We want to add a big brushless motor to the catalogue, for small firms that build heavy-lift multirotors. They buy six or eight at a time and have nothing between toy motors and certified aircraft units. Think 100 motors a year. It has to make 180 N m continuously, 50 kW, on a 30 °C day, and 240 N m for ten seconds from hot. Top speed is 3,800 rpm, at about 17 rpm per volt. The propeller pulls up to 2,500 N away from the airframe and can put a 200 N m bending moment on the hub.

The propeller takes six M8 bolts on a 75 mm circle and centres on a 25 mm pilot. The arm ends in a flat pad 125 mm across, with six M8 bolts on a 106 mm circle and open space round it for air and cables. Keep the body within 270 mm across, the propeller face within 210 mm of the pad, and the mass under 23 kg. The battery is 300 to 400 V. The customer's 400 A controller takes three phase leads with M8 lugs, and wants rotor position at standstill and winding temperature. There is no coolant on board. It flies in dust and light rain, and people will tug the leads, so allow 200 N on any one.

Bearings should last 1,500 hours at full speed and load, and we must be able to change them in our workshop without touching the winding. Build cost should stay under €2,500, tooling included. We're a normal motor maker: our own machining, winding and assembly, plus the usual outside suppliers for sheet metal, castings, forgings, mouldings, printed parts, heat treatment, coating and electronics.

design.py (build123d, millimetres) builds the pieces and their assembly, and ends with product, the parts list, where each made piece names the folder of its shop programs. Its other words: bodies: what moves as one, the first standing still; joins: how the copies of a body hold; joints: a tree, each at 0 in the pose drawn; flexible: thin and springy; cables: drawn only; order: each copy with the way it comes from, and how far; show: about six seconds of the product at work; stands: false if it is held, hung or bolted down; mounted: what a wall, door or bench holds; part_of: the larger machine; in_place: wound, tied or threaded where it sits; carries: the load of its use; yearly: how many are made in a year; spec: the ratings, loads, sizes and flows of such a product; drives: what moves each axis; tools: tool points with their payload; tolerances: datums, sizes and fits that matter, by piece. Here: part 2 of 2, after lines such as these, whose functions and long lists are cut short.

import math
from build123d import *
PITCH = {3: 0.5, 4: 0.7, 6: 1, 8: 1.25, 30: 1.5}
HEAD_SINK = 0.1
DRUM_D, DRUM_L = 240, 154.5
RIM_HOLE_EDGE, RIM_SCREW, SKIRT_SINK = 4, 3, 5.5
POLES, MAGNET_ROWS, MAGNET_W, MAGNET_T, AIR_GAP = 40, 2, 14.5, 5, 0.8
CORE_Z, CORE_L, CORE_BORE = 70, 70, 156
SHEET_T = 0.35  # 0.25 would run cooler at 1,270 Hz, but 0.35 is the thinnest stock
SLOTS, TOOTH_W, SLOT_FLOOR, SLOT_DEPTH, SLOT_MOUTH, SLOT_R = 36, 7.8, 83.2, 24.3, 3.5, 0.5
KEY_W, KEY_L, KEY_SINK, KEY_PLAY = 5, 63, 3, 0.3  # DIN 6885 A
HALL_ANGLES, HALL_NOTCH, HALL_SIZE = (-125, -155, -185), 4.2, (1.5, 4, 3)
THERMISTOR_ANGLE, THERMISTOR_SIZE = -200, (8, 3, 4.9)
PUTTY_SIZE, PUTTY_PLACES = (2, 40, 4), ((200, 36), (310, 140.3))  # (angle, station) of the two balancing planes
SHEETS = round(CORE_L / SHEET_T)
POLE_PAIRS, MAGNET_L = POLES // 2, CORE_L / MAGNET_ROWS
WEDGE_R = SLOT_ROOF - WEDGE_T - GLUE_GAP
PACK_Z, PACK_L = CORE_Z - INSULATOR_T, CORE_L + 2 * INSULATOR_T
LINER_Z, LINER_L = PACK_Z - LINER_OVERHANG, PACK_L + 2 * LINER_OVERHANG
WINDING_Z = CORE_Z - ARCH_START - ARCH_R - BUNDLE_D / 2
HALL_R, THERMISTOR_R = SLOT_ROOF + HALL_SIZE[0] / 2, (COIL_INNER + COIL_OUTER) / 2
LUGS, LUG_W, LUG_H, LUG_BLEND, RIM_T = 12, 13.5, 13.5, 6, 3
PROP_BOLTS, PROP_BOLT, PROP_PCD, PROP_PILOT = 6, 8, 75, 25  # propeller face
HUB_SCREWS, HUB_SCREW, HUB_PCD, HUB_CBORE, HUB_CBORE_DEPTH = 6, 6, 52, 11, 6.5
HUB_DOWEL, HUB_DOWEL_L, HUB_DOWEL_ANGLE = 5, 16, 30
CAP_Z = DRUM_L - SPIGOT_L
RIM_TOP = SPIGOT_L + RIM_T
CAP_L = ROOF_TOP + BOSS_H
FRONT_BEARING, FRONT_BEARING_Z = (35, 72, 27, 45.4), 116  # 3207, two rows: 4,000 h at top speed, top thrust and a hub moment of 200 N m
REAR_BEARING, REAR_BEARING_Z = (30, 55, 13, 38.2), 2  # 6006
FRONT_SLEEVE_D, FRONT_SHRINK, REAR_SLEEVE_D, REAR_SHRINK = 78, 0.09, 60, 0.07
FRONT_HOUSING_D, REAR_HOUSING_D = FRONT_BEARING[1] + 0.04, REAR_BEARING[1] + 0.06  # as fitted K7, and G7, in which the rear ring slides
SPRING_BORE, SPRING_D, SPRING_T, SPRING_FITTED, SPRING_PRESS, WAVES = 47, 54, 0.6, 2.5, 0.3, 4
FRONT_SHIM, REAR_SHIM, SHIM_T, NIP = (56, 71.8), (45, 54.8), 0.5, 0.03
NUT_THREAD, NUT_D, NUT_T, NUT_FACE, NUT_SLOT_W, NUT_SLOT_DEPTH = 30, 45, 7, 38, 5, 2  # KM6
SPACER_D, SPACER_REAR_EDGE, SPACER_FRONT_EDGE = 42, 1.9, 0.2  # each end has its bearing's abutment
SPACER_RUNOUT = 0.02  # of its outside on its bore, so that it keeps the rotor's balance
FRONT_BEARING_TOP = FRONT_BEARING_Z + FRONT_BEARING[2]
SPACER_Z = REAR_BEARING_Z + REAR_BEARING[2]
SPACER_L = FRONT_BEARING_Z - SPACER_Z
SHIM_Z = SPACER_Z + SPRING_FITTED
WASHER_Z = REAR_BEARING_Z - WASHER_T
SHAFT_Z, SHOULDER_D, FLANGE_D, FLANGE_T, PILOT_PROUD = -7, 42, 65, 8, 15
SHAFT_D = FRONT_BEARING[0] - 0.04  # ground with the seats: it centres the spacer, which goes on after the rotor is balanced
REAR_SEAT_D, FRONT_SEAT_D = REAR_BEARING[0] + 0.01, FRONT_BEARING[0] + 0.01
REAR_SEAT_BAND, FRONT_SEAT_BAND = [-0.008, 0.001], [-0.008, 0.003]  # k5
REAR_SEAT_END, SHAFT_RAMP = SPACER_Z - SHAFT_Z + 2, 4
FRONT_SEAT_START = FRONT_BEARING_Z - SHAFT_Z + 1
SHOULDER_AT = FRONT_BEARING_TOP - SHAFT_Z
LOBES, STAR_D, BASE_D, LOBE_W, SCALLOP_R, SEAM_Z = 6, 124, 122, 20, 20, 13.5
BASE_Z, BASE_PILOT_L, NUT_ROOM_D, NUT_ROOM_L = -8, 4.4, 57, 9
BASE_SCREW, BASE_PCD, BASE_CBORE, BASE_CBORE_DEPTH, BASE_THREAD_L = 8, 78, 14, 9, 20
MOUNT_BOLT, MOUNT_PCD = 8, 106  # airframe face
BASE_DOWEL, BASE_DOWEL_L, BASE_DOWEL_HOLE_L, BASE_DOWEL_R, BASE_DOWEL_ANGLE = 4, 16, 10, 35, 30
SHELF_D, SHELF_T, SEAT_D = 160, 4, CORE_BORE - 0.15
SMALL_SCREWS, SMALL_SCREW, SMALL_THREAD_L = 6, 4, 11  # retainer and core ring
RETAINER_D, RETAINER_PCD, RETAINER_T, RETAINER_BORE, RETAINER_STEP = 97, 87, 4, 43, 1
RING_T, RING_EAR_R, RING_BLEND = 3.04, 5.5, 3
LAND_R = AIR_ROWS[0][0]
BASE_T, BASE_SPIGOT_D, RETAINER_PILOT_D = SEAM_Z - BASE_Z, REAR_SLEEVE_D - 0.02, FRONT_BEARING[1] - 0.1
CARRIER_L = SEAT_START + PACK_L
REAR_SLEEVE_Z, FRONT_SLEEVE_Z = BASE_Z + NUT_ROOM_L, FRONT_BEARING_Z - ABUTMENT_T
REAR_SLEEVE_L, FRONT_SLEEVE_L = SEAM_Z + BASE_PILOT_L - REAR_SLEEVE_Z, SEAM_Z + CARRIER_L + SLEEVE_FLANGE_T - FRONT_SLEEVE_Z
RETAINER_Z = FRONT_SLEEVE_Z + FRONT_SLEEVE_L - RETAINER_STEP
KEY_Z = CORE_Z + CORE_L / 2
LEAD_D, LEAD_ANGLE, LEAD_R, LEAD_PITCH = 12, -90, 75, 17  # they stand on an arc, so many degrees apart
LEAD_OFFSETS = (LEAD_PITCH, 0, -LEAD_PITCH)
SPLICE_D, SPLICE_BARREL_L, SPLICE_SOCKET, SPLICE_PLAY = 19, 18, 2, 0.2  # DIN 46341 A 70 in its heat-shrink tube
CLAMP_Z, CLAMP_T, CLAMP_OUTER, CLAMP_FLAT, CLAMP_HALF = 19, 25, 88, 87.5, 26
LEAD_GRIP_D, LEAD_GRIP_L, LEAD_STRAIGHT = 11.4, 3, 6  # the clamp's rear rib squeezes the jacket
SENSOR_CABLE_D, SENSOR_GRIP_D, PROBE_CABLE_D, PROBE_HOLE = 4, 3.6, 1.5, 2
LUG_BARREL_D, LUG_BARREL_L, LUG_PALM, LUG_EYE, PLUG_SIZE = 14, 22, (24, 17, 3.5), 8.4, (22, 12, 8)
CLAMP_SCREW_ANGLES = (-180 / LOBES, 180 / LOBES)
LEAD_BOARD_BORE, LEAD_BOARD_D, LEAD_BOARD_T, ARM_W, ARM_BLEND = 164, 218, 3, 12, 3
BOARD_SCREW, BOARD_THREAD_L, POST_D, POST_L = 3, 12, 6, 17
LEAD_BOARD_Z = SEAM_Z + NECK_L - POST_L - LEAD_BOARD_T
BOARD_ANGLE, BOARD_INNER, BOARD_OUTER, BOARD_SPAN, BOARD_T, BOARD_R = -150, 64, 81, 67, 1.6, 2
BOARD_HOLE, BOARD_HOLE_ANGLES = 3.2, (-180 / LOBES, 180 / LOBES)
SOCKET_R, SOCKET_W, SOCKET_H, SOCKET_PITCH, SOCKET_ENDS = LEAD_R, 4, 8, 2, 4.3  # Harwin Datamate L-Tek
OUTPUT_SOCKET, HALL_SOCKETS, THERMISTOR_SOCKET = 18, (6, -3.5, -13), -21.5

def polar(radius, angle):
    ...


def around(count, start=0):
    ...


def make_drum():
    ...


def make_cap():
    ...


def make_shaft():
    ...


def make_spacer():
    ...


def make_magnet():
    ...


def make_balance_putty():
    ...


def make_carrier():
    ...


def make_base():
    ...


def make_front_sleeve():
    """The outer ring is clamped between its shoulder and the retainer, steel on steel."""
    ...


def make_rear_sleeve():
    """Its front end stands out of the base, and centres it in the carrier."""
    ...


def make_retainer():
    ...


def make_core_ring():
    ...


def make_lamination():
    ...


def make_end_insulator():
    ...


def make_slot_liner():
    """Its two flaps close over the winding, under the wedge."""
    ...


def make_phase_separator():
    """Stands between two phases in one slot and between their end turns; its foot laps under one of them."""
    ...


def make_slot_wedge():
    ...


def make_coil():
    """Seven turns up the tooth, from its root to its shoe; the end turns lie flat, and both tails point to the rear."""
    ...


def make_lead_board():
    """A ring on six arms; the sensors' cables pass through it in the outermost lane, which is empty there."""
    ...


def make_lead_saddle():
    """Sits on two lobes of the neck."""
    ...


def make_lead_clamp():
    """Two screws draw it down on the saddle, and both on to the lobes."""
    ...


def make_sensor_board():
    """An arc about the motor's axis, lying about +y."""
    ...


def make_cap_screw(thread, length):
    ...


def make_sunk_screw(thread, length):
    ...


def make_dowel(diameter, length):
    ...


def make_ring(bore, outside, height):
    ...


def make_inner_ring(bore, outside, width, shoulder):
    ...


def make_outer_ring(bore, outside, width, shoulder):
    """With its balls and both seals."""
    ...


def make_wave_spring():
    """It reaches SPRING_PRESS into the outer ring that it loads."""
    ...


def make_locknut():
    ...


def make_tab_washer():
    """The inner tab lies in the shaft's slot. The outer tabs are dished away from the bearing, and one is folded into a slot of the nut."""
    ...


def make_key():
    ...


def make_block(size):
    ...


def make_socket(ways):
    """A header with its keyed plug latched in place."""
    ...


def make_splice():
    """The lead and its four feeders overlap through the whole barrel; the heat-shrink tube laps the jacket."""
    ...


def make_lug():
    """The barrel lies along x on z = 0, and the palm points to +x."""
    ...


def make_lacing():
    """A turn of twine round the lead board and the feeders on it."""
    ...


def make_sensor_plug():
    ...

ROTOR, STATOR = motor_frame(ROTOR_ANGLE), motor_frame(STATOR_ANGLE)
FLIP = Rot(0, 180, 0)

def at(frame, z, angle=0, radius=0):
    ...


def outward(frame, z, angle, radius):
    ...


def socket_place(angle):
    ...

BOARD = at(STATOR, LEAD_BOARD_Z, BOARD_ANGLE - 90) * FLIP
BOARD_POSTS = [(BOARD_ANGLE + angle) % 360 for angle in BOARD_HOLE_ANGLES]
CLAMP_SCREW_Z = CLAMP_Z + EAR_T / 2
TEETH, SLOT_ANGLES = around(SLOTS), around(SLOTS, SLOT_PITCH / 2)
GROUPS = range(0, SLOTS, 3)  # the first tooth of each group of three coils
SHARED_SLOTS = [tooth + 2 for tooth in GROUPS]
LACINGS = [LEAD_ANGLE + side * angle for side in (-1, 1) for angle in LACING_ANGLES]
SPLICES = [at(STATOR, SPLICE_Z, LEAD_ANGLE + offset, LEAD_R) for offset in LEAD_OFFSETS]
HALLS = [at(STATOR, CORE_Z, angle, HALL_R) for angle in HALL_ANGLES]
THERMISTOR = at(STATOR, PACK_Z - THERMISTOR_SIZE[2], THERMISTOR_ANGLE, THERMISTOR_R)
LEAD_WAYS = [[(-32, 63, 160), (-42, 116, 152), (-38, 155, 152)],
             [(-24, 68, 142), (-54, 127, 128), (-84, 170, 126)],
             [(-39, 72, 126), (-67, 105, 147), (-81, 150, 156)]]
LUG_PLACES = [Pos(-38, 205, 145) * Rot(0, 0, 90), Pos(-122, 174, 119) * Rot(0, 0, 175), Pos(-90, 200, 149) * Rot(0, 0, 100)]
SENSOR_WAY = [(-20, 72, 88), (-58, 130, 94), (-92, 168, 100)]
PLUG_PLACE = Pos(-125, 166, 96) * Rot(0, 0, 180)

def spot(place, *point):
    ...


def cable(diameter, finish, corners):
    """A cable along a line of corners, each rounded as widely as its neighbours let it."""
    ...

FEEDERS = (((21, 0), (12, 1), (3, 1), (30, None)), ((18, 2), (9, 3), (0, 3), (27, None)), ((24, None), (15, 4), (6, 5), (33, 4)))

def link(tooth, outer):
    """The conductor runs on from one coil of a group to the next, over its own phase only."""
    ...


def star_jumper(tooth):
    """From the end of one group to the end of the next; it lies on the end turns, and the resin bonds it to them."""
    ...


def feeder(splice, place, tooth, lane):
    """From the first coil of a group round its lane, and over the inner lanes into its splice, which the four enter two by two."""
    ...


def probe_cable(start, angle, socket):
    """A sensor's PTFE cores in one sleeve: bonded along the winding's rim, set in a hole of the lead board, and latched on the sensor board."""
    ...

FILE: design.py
def wiring():
    feeders = [feeder(splice, place, *way) for splice, row in enumerate(FEEDERS) for place, way in enumerate(row)]
    links = [link(tooth + k, outer=k == 0) for tooth in GROUPS for k in (0, 1)]
    straight = (SPLICE_SOCKET, -LEAD_GRIP_L, -LEAD_GRIP_L - LEAD_STRAIGHT)
    leads = [cable(LEAD_D, "#77776f rubber", [*(spot(splice, 0, 0, z) for z in straight), *way, spot(lug, 0, 0, LUG_BARREL_D / 2)])
             for splice, way, lug in zip(SPLICES, LEAD_WAYS, LUG_PLACES)]
    halls = [probe_cable([place.position], angle, socket) for place, angle, socket in zip(HALLS, HALL_ANGLES, HALL_SOCKETS)]
    bead = [spot(THERMISTOR, x, 0, THERMISTOR_SIZE[2] / 2) for x in (THERMISTOR_SIZE[0] / 2, HALL_R - THERMISTOR_R)]
    output = [spot(socket_place(OUTPUT_SOCKET), 0, 0, z) for z in (SOCKET_H, LEAD_BOARD_Z - CLAMP_Z, LEAD_BOARD_Z - CLAMP_Z + 2 * LEAD_STRAIGHT)]
    return [*leads, *feeders, *links, *(star_jumper(tooth) for tooth in GROUPS), *halls, probe_cable(bead, THERMISTOR_ANGLE, THERMISTOR_SOCKET),
            cable(SENSOR_CABLE_D, "black rubber", [*output, *SENSOR_WAY, spot(PLUG_PLACE, 0, 0, PLUG_SIZE[2] / 2)])]


if __name__ == "__main__":
    lamination, insulator, liner, wedge, coil = make_lamination(), make_end_insulator(), make_slot_liner(), make_slot_wedge(), make_coil()
    magnet, putty, splice, lug, hall = make_magnet(), make_balance_putty(), make_splice(), make_lug(), make_block(HALL_SIZE)
    separator, lacing = make_phase_separator(), make_lacing()
    rim_screw, retainer_screw = make_sunk_screw(RIM_SCREW, 10), make_sunk_screw(SMALL_SCREW, 16)
    hub_screw, base_screw, board_screw = make_cap_screw(HUB_SCREW, 20), make_cap_screw(BASE_SCREW, 30), make_cap_screw(BOARD_SCREW, 30)
    ring_screw, clamp_screw = make_cap_screw(SMALL_SCREW, 12), make_cap_screw(SMALL_SCREW, 35)
    post, hall_socket = make_ring(BOARD_HOLE, POST_D, POST_L), make_socket(3)
    assembly = Compound(children=[
        at(STATOR, BASE_Z) * make_base(),  # Base-1
        at(STATOR, SEAM_Z) * make_carrier(),  # Carrier-1
        at(STATOR, SEAM_Z - BASE_DOWEL_L / 2, BASE_DOWEL_ANGLE, BASE_DOWEL_R) * make_dowel(BASE_DOWEL, BASE_DOWEL_L),  # Base dowel-1
        *[at(STATOR, BASE_Z + BASE_CBORE_DEPTH, a, BASE_PCD / 2) * FLIP * base_screw for a in around(LOBES)],  # Base screw
        outward(STATOR, KEY_Z, 0, SEAT_D / 2 - KEY_SINK) * make_key(),  # Key-1
        *[at(STATOR, z) * insulator for z in (PACK_Z, CORE_Z + CORE_L)],  # End insulator
        *[at(STATOR, CORE_Z + k * SHEET_T) * lamination for k in range(SHEETS)],  # Lamination
        *[at(STATOR, LINER_Z, a) * liner for a in SLOT_ANGLES],  # Slot liner
        *[at(STATOR, WINDING_Z, SLOT_ANGLES[k]) * separator for k in SHARED_SLOTS],  # Phase separator
        *[at(STATOR, CORE_Z, a) * coil for a in TEETH],  # Coil
        *[outward(STATOR, KEY_Z, a, WEDGE_R) * wedge for a in SLOT_ANGLES],  # Slot wedge
        at(STATOR, PACK_Z + PACK_L) * make_core_ring(),  # Core ring-1
        *[at(STATOR, PACK_Z + PACK_L + RING_T, a, LAND_R) * ring_screw for a in around(SMALL_SCREWS)],  # Ring screw
        at(STATOR, FRONT_SLEEVE_Z) * make_front_sleeve(),  # Front sleeve-1
        at(STATOR, FRONT_BEARING_Z) * make_outer_ring(*FRONT_BEARING),  # Front outer ring-1
        at(STATOR, FRONT_BEARING_TOP) * make_ring(*FRONT_SHIM, SHIM_T),  # Front shim-1
        at(STATOR, RETAINER_Z) * make_retainer(),  # Retainer-1
        *[at(STATOR, RETAINER_Z + RETAINER_STEP + RETAINER_T - HEAD_SINK, a, RETAINER_PCD / 2) * retainer_screw for a in around(SMALL_SCREWS)],  # Retainer screw
        at(STATOR, REAR_SLEEVE_Z) * make_rear_sleeve(),  # Rear sleeve-1
        at(STATOR, SHIM_Z) * make_ring(*REAR_SHIM, SHIM_T),  # Rear shim-1
        at(STATOR, SPACER_Z - SPRING_PRESS) * make_wave_spring(),  # Wave spring-1
        at(STATOR, REAR_BEARING_Z) * make_outer_ring(*REAR_BEARING),  # Rear outer ring-1
        *[place * hall for place in HALLS],  # Hall sensor
        THERMISTOR * make_block(THERMISTOR_SIZE),  # Thermistor-1
        *[at(STATOR, LEAD_BOARD_Z + LEAD_BOARD_T, a, LAND_R) * post for a in around(LOBES)],  # Board spacer
        at(STATOR, LEAD_BOARD_Z) * make_lead_board(),  # Lead board-1
        *[at(STATOR, LEAD_BOARD_Z, a) * lacing for a in LACINGS],  # Lacing
        BOARD * make_sensor_board(),  # Sensor board-1
        *[at(STATOR, LEAD_BOARD_Z - BOARD_T * (a in BOARD_POSTS), a, LAND_R) * FLIP * board_screw for a in around(LOBES)],  # Board screw
        socket_place(OUTPUT_SOCKET) * make_socket(6),  # Output socket-1
        *[socket_place(a) * hall_socket for a in HALL_SOCKETS],  # Hall socket
        socket_place(THERMISTOR_SOCKET) * make_socket(2),  # Thermistor socket-1
        at(STATOR, CLAMP_Z, LEAD_ANGLE) * make_lead_saddle(),  # Lead saddle-1
        *[place * splice for place in SPLICES],  # Splice
        at(STATOR, CLAMP_Z, LEAD_ANGLE) * make_lead_clamp(),  # Lead clamp-1
        *[outward(STATOR, CLAMP_SCREW_Z, LEAD_ANGLE + a, CLAMP_FLAT) * clamp_screw for a in CLAMP_SCREW_ANGLES],  # Clamp screw
        *[place * lug for place in LUG_PLACES],  # Lug
        PLUG_PLACE * make_sensor_plug(),  # Sensor plug-1
        ROTOR * make_drum(),  # Drum-1
        *[at(ROTOR, CORE_Z + row * MAGNET_L, a) * magnet for row in range(MAGNET_ROWS) for a in around(POLE_PAIRS)],  # North magnet
        *[at(ROTOR, CORE_Z + row * MAGNET_L, a) * magnet for row in range(MAGNET_ROWS) for a in around(POLE_PAIRS, 360 / POLES)],  # South magnet
        *[at(ROTOR, z, a) * putty for a, z in PUTTY_PLACES],  # Balance putty
        at(ROTOR, CAP_Z) * make_cap(),  # Cap-1
        *[outward(ROTOR, DRUM_L - RIM_HOLE_EDGE, a, DRUM_D / 2 - HEAD_SINK) * rim_screw for a in around(LUGS)],  # Rim screw
        at(ROTOR, SHAFT_Z) * make_shaft(),  # Shaft-1
        at(ROTOR, CAP_Z + RIM_TOP - FLANGE_T, HUB_DOWEL_ANGLE, HUB_PCD / 2) * make_dowel(HUB_DOWEL, HUB_DOWEL_L),  # Hub dowel-1
        *[at(ROTOR, CAP_Z + CAP_L - HUB_CBORE_DEPTH, a, HUB_PCD / 2) * hub_screw for a in around(HUB_SCREWS)],  # Hub screw
        at(ROTOR, FRONT_BEARING_Z) * make_inner_ring(*FRONT_BEARING),  # Front inner ring-1
        at(ROTOR, SPACER_Z) * make_spacer(),  # Spacer-1
        at(ROTOR, REAR_BEARING_Z) * make_inner_ring(*REAR_BEARING),  # Rear inner ring-1
        at(ROTOR, WASHER_Z) * make_tab_washer(),  # Tab washer-1
        at(ROTOR, WASHER_Z - NUT_T) * make_locknut(),  # Locknut-1
    ])


def copies(name, count, first=1):
    return [f"{name}-{k}" for k in range(first, first + count)]


def heading(frame, angle):
    return [round(v, 4) for v in spot(frame, *polar(1, angle), 0) - frame.position]


def put(names, way, travel):
    return {"put": names, "from": way, "travel": travel}


def fits(*seats):
    """A piece's close diameters, each as (diameter, z, band)."""
    return {"features": [{"at": [0, diameter / 2, z], "size": band} for diameter, z, band in seats]}


FORWARD, BACK = [1, 0, 0], [-1, 0, 0]
PROP_FACE = [CAP_Z + CAP_L, 0, DRUM_D / 2]
THRUST, PEAK_TORQUE, HUB_MOMENT = 2500, 240, 200
BEARING_SPAN = FRONT_BEARING_Z + FRONT_BEARING[2] / 2 - REAR_BEARING_Z - REAR_BEARING[2] / 2
ALUMINIUM = {"material": "aluminium 6061-T6", "finish": "aluminium"}
SLEEVE = {"material": "steel C45", "finish": "blackened steel"}
LAMINATE_STOCK, PAPER_STOCK = "glass-epoxy laminate EP GC 308, class H", "aramid-polyimide paper NHN, class H"
LAMINATE = {"material": "phenolic laminate", "finish": "#b9a45a plastic"}
PAPER = {"material": "PPSU", "finish": "#efe6cf plastic", "flexible": True}
FRONT_UNIT = {"bought": "double-row angular contact ball bearing 3207-2RS C3 35x72x27, FKM seals, 150 C grease", "material": "bearing steel 100Cr6", "finish": "steel"}
REAR_UNIT = {"bought": "ball bearing 6006-2RS C3 30x55x13, FKM seals, 150 C grease", "material": "bearing steel 100Cr6", "finish": "steel"}
NEODYMIUM = {"material": "NdFeB", "finish": "nickel", "grams": 19}
SOCKET = {"material": "PPS-GF40", "finish": "black plastic"}
STACK = ["End insulator-1", *copies("Lamination", SHEETS), "End insulator-2"]
LINERS = copies("Slot liner", SLOTS)
POLE_NAMES = ("North magnet", "South magnet")
MAGNETS = [copy for name in POLE_NAMES for copy in copies(name, POLE_PAIRS * MAGNET_ROWS)]

product = {
    "name": "Heavy drone outrunner motor 240",
    "yearly": 100,
    "pieces": {
        "Drum": {"folder": "drum", "material": "mild steel S235", "finish": "#151515 paint"},
        "Cap": {"folder": "cap", **ALUMINIUM},
        "Shaft": {"folder": "shaft", "material": "alloy steel 42CrMo4", "finish": "steel"},
        "Spacer": {"folder": "spacer", "material": "mild steel S235", "finish": "blackened steel"},
        "Carrier": {"folder": "carrier", **ALUMINIUM},
        "Base": {"folder": "base", **ALUMINIUM},
        "Front sleeve": {"folder": "front_sleeve", **SLEEVE},
        "Rear sleeve": {"folder": "rear_sleeve", **SLEEVE},
        "Retainer": {"folder": "retainer", "material": "steel C45", "finish": "zinc steel"},
        "Core ring": {"folder": "core_ring", "material": "aluminium 5052-H32", "finish": "aluminium"},
        "Lamination": {"folder": "lamination", "material": "electrical steel M270-35A", "finish": "steel"},
        "End insulator": {"folder": "end_insulator", **LAMINATE, "material": LAMINATE_STOCK},
        "Slot wedge": {"folder": "slot_wedge", **LAMINATE, "material": LAMINATE_STOCK},
        "Slot liner": {"folder": "slot_liner", **PAPER},
        "Phase separator": {"folder": "phase_separator", **PAPER},
        "Coil": {"folder": "coil", "material": "copper", "finish": "copper"},  # class 200 enamelled strands, wound by hand
        "Lead board": {"folder": "lead_board", **LAMINATE},
        "Lead saddle": {"folder": "lead_saddle", **LAMINATE, "finish": "black plastic"},
        "Lead clamp": {"folder": "lead_clamp", **LAMINATE, "finish": "black plastic"},
        "Sensor board": {"folder": "sensor_board", "material": "FR4", "finish": "green plastic"},
        "North magnet": {"bought": "NdFeB arc magnet N45SH 14.5x5x35, north pole inside", **NEODYMIUM},
        "South magnet": {"bought": "NdFeB arc magnet N45SH 14.5x5x35, south pole inside", **NEODYMIUM},
        "Balance putty": {"bought": "filled epoxy balancing compound", "material": "epoxy", "finish": "#2f5fae plastic", "grams": 0.8},
        "Front outer ring": {**FRONT_UNIT, "grams": 290},
        "Front inner ring": {**FRONT_UNIT, "grams": 150},
        "Rear outer ring": {**REAR_UNIT, "grams": 80},
        "Rear inner ring": {**REAR_UNIT, "grams": 38},
        "Wave spring": {"bought": "bearing preload wave washer 47x54x0.6, four waves, free height 3.5, 150 N at 2.5", "material": "spring steel", "finish": "blackened steel", "flexible": True, "grams": 2.6},
        "Front shim": {"bought": "shim ring DIN 988 56x72x0.5", "material": "steel DC01", "finish": "steel", "grams": 6},
        "Rear shim": {"bought": "shim ring DIN 988 45x55x0.5", "material": "steel DC01", "finish": "steel", "grams": 3},
        "Tab washer": {"bought": "tab washer DIN 5406 MB6", "material": "steel DC01", "finish": "steel", "grams": 8},
        "Locknut": {"bought": "locknut DIN 981 KM6 M30x1.5", "material": "steel C45", "finish": "steel", "grams": 43,
                    "threads": [{"male": False, "d": NUT_THREAD, "pitch": PITCH[NUT_THREAD], "from": [0, 0, 0], "to": [0, 0, NUT_T]}]},
        "Key": {"bought": "parallel key DIN 6885 A 5x5x63", "material": "steel C45", "finish": "steel", "grams": 12},
        "Rim screw": {"bought": "ISO10642 M3x10", "finish": "blackened steel"},
        "Retainer screw": {"bought": "ISO10642 M4x16"},
        "Hub screw": {"bought": "ISO4762 M6x20"},
        "Base screw": {"bought": "ISO4762 M8x30"},
        "Ring screw": {"bought": "ISO4762 M4x12"},
        "Clamp screw": {"bought": "ISO4762 M4x35"},
        "Board screw": {"bought": "ISO4762 M3x30"},
        "Hub dowel": {"bought": "ISO2338 5x16"},
        "Base dowel": {"bought": "ISO2338 4x16"},
        "Board spacer": {"bought": "round spacer 3.2x6x17", "material": "brass C360", "finish": "brass", "grams": 2.9},
        "Hall sensor": {"bought": "Hall latch SS41F 5 V, open collector, 150 C", "material": "epoxy", "finish": "black plastic", "grams": 0.2},
        "Thermistor": {"bought": "winding thermistor NTC 10k, 200 C", "material": "epoxy", "finish": "black plastic", "grams": 0.3},
        "Output socket": {"bought": "Harwin Datamate L-Tek 6-way header and latched plug, 125 C", **SOCKET, "grams": 1.2},
        "Hall socket": {"bought": "Harwin Datamate L-Tek 3-way header and latched plug, 125 C", **SOCKET, "grams": 0.7},
        "Thermistor socket": {"bought": "Harwin Datamate L-Tek 2-way header and latched plug, 125 C", **SOCKET, "grams": 0.5},
        "Sensor plug": {"bought": "keyed 6-way signal plug", "material": "PA6", "finish": "black plastic", "grams": 3},
        "Lacing": {"bought": "glass-fibre lacing twine 0.8, class H", "material": "fabric", "finish": "white plastic", "flexible": True, "grams": 0.1},
        "Splice": {"bought": "parallel crimp splice terminal DIN 46341 A 70 mm2 in 200 C heat-shrink sleeve", "material": "copper", "finish": "#55554f rubber", "grams": 18},
        "Lug": {"bought": "cable lug terminal 35 mm2 M8, tinned", "material": "copper", "finish": "tin", "grams": 17},
    },
    "bodies": {
        "stator": ["Base-1"],
        "rotor": ["Drum-1", "Cap-1", "Shaft-1", "Spacer-1", "Hub dowel-1", "Rear inner ring-1", "Tab washer-1", "Locknut-1", "Front inner ring-1",
                  *MAGNETS, *copies("Balance putty", 2), *copies("Rim screw", LUGS), *copies("Hub screw", HUB_SCREWS)],
    },
    # Every screw is set with threadlocker. Lugs and splices are crimped on their cables, the strands stripped of their enamel.
    "joins": [
        *[[a, b, "glue"] for a, b in zip(STACK, STACK[1:])],  # bonding varnish
        # impregnating resin bonds liners, coils and wedges to each other and to the whole core
        *[[name, "End insulator-1", "glue"] for name in LINERS],
        *[[a, b, "glue"] for name in ("Coil", "Slot wedge") for a, b in zip(copies(name, SLOTS), LINERS)],
        *[[f"Phase separator-{k + 1}", LINERS[slot], "glue"] for k, slot in enumerate(SHARED_SLOTS)],
        *[[name, "Lead board-1", "tie"] for name in copies("Lacing", len(LACINGS))],
        *[[name, "Drum-1", "glue"] for name in MAGNETS + copies("Balance putty", 2)],
        *[[f"Hall sensor-{k + 1}", f"Slot wedge-{SLOT_ANGLES.index(angle % 360) + 1}", "glue"] for k, angle in enumerate(HALL_ANGLES)],
        ["Thermistor-1", "End insulator-1", "glue"],
        ["Lamination-1", "Carrier-1", "glue"],  # retaining compound holds every sheet, all along the seat
        ["Cap-1", "Drum-1", "glue"],
        ["Key-1", "Carrier-1", "press"],
        ["Hub dowel-1", "Shaft-1", "press"],
        ["Base dowel-1", "Carrier-1", "press"],
        ["Front sleeve-1", "Carrier-1", "press"],
        ["Rear sleeve-1", "Base-1", "press"],
        *[[name, "Shaft-1", "press"] for name in ("Front inner ring-1", "Rear inner ring-1")],
        *[[name, "Sensor board-1", "solder"] for name in ["Output socket-1", "Thermistor socket-1", *copies("Hall socket", 3)]],
    ],
    # Each sleeve's outside is turned to the measured bore of its own housing plus the shrink, and its js6 counts from there.
    "tolerances": {
        "Carrier": fits((FRONT_SLEEVE_D, CARRIER_L - FRONT_SLEEVE_L / 2, "JS6")),
        "Front sleeve": fits((FRONT_SLEEVE_D + FRONT_SHRINK, FRONT_SLEEVE_L / 2, "js6"), (FRONT_HOUSING_D, FRONT_SLEEVE_L / 2, "JS6")),
        "Base": fits((REAR_SLEEVE_D, (NUT_ROOM_L + BASE_T) / 2, "JS6")),
        "Rear sleeve": fits((REAR_SLEEVE_D + REAR_SHRINK, REAR_SLEEVE_L / 2, "js6"), (REAR_HOUSING_D, REAR_SLEEVE_L / 2, "JS6")),
        "Shaft": fits((FRONT_SEAT_D, SHOULDER_AT - FRONT_BEARING[2] / 2, FRONT_SEAT_BAND), (REAR_SEAT_D, REAR_SEAT_END - REAR_BEARING[2] / 2, REAR_SEAT_BAND),
                      (SHAFT_D, FRONT_SEAT_START - SPACER_L / 2, "h6")),
        "Spacer": {"features": [{"at": [0, FRONT_BEARING[0] / 2, SPACER_L / 2], "size": "H8"}, {"at": [0, SPACER_D / 2, SPACER_L / 2], "position": SPACER_RUNOUT}]},
    },
    "joints": [{"name": "rotor", "type": "hinge", "on": "stator", "moves": "rotor", "at": [KEY_Z, 0, DRUM_D / 2], "axis": FORWARD}],
    # 0.64 N m per ampere with warm magnets: rated at 280 A, peak at 385 A; 3,800 rpm
    "drives": [{"joint": "rotor", "by": ["Coil-1", "North magnet-1"], "rated": 180, "peak": PEAK_TORQUE, "speed": 22800, "brake": False}],
    "tools": [{"on": "Cap-1", "at": PROP_FACE, "payload_kg": 250}],  # the propeller's top thrust, along the axis
    "carries": [{"on": ["Cap-1"], "newtons": THRUST, "way": FORWARD}],
    # Power: 300 to 400 V battery, fuse, contactor and a 400 A controller, all outside the motor. Three 200 C silicone leads of 35 mm2 (280 A, 385 A peak)
    #   run in the propeller's wash from the lugs to the splices. Each splice feeds four groups of three coils (70 A each, the middle coil reversed);
    #   the groups end in the star ring. Feeders and star ring are sleeved from end to end.
    # Heat, estimated at 50 kW: 1.4 kW in the copper and 1.1 kW in the core leave by the cooling holes, the slots' passages, the end turns and the air gap;
    #   1.3 kW in magnets and drum leave by the drum and the cap. On a 30 C day the winding reaches about 145 C, teeth and Hall sensors 135 C,
    #   the magnets 130 C, and the aluminium round the sleeves 80 to 100 C.
    # Signal: 5 V, 30 mA from the controller, by the six-core cable to the board. It supplies three Hall sensors (three cores each) and the
    #   thermistor (two cores), and carries their four signals back.
    # The case is bonded to the airframe by the mounting bolts, whose threads are left bare.
    # Stop: the aircraft's stop circuit takes the controller's enable away and opens the contactor. There is no brake, and the cap is the fan.
    "cables": wiring(),
    "order": [
        {"put": STACK[:1]},
        *[put([name], FORWARD, 5) for name in STACK[1:]],
        put(LINERS, FORWARD, 85),  # their flaps are closed after winding
        put(copies("Phase separator", len(SHARED_SLOTS)), FORWARD, 95),
        {"put": copies("Coil", SLOTS), "in_place": "wound"},  # over a steel blade in each slot, which is drawn out and leaves the air passage
        put(copies("Slot wedge", SLOTS), FORWARD, 90),
        put(copies("Hall sensor", 3), BACK, 15),
        put(["Thermistor-1"], heading(STATOR, THERMISTOR_ANGLE), 20),
        {"group": "keyed carrier", "steps": [{"put": ["Carrier-1"]}, put(["Front sleeve-1"], FORWARD, 35), put(["Key-1"], heading(STATOR, 0), 10)]},
        put(["@keyed carrier"], BACK, 95),
        put(["Core ring-1"], FORWARD, 20),
        put(copies("Ring screw", SMALL_SCREWS), FORWARD, 25),
        put(copies("Board spacer", LOBES), BACK, 60),
        put(["Lead board-1"], BACK, 50),
        put([f"Board screw-{k + 1}" for k, angle in enumerate(around(LOBES)) if angle not in BOARD_POSTS], BACK, 60),
        {"put": copies("Lacing", len(LACINGS)), "in_place": "tied"},  # then the stator is dipped in resin, with its seats masked
        {"group": "board", "steps": [{"put": ["Sensor board-1"]}, put(["Output socket-1", "Thermistor socket-1", *copies("Hall socket", 3)], BACK, 10)]},
        put(["@board"], BACK, 50),
        put([f"Board screw-{k + 1}" for k, angle in enumerate(around(LOBES)) if angle in BOARD_POSTS], BACK, 60),
        put(["Lead saddle-1"], BACK, 40),
        *[put([f"Splice-{k + 1}"], heading(STATOR, LEAD_ANGLE + offset), 50) for k, offset in enumerate(LEAD_OFFSETS)],
        put(["Lead clamp-1"], heading(STATOR, LEAD_ANGLE), 50),
        *[put([f"Clamp screw-{k + 1}"], heading(STATOR, LEAD_ANGLE + angle), 50) for k, angle in enumerate(CLAMP_SCREW_ANGLES)],
        put(["Front outer ring-1", "Front inner ring-1"], FORWARD, 35),
        put(["Front shim-1"], FORWARD, 10),
        put(["Retainer-1"], FORWARD, 10),
        put(copies("Retainer screw", SMALL_SCREWS), FORWARD, 20),
        put(["Base dowel-1"], BACK, 12),
        {"group": "sleeved base", "steps": [{"put": ["Base-1"]}, put(["Rear sleeve-1"], FORWARD, 20)]},
        put(["@sleeved base"], BACK, 15),
        put(copies("Base screw", LOBES), BACK, 45),
        {"group": "rotor", "steps": [
            {"put": ["Drum-1"]},
            # a comb fixture spaces the magnets until their glue has set
            *[put(copies(name, POLE_PAIRS, 1 + row * POLE_PAIRS), FORWARD, 100) for row in range(MAGNET_ROWS) for name in POLE_NAMES],
            {"group": "hub", "steps": [{"put": ["Shaft-1"]}, put(["Hub dowel-1"], FORWARD, 50), put(["Cap-1"], FORWARD, 55),
                                       put(copies("Hub screw", HUB_SCREWS), FORWARD, 45)]},
            put(["@hub"], FORWARD, 170),
            *[put([f"Rim screw-{k + 1}"], heading(ROTOR, angle), 15) for k, angle in enumerate(around(LUGS))],
            # the finished rotor is spun on its shaft's seats, and balanced to G2.5 in two planes through its open end
            *[{"put": [f"Balance putty-{k + 1}"], "path": [[10 * v for v in heading(ROTOR, angle + 180)], [-DRUM_L, 0, 0]]} for k, (angle, _) in enumerate(PUTTY_PLACES)]]},
        put(["@rotor"], FORWARD, 165),  # in a guided screw fixture, which backs the inner ring and holds the magnets' pull
        put(["Spacer-1"], BACK, 130),
        put(["Rear shim-1"], BACK, 30),
        put(["Wave spring-1"], BACK, 30),
        put(["Rear outer ring-1", "Rear inner ring-1"], BACK, 30),
        put(["Tab washer-1"], BACK, 15),  # its tab is folded once the nut is tight
        put(["Locknut-1"], BACK, 15),
        put([*copies("Lug", 3), "Sensor plug-1"], [0, 0, 1], 30),  # pushed on along their cables
    ],
    "show": [{"move": {"rotor": 180}, "seconds": 1.5}, {"move": {"rotor": 1620}, "seconds": 3.5, "steady": True}, {"move": {"rotor": 1800}, "seconds": 1.5}],
    "stands": False,
    "mounted": ["Base-1"],
    "part_of": "heavy multirotor",
    "spec": {
        "grams": 18000,
        "volts": 350, "watts": 50000,  # continuous: 180 N m at 2,650 rpm
        "mates": [["Cap-1", f"PCD {PROP_PCD}"], ["Base-1", f"PCD {MOUNT_PCD}"]],
        "loads": [{"on": "Cap-1", "newtons": THRUST, "way": FORWARD, "at": PROP_FACE}, {"joint": "rotor", "newton_metres": PEAK_TORQUE},
                  # what the propeller's hub moment puts on the bearings, as a side load
                  {"on": "Shaft-1", "newtons": round(1000 * HUB_MOMENT / BEARING_SPAN, -1), "way": [0, 0, -1], "at": PROP_FACE}],
    },
}
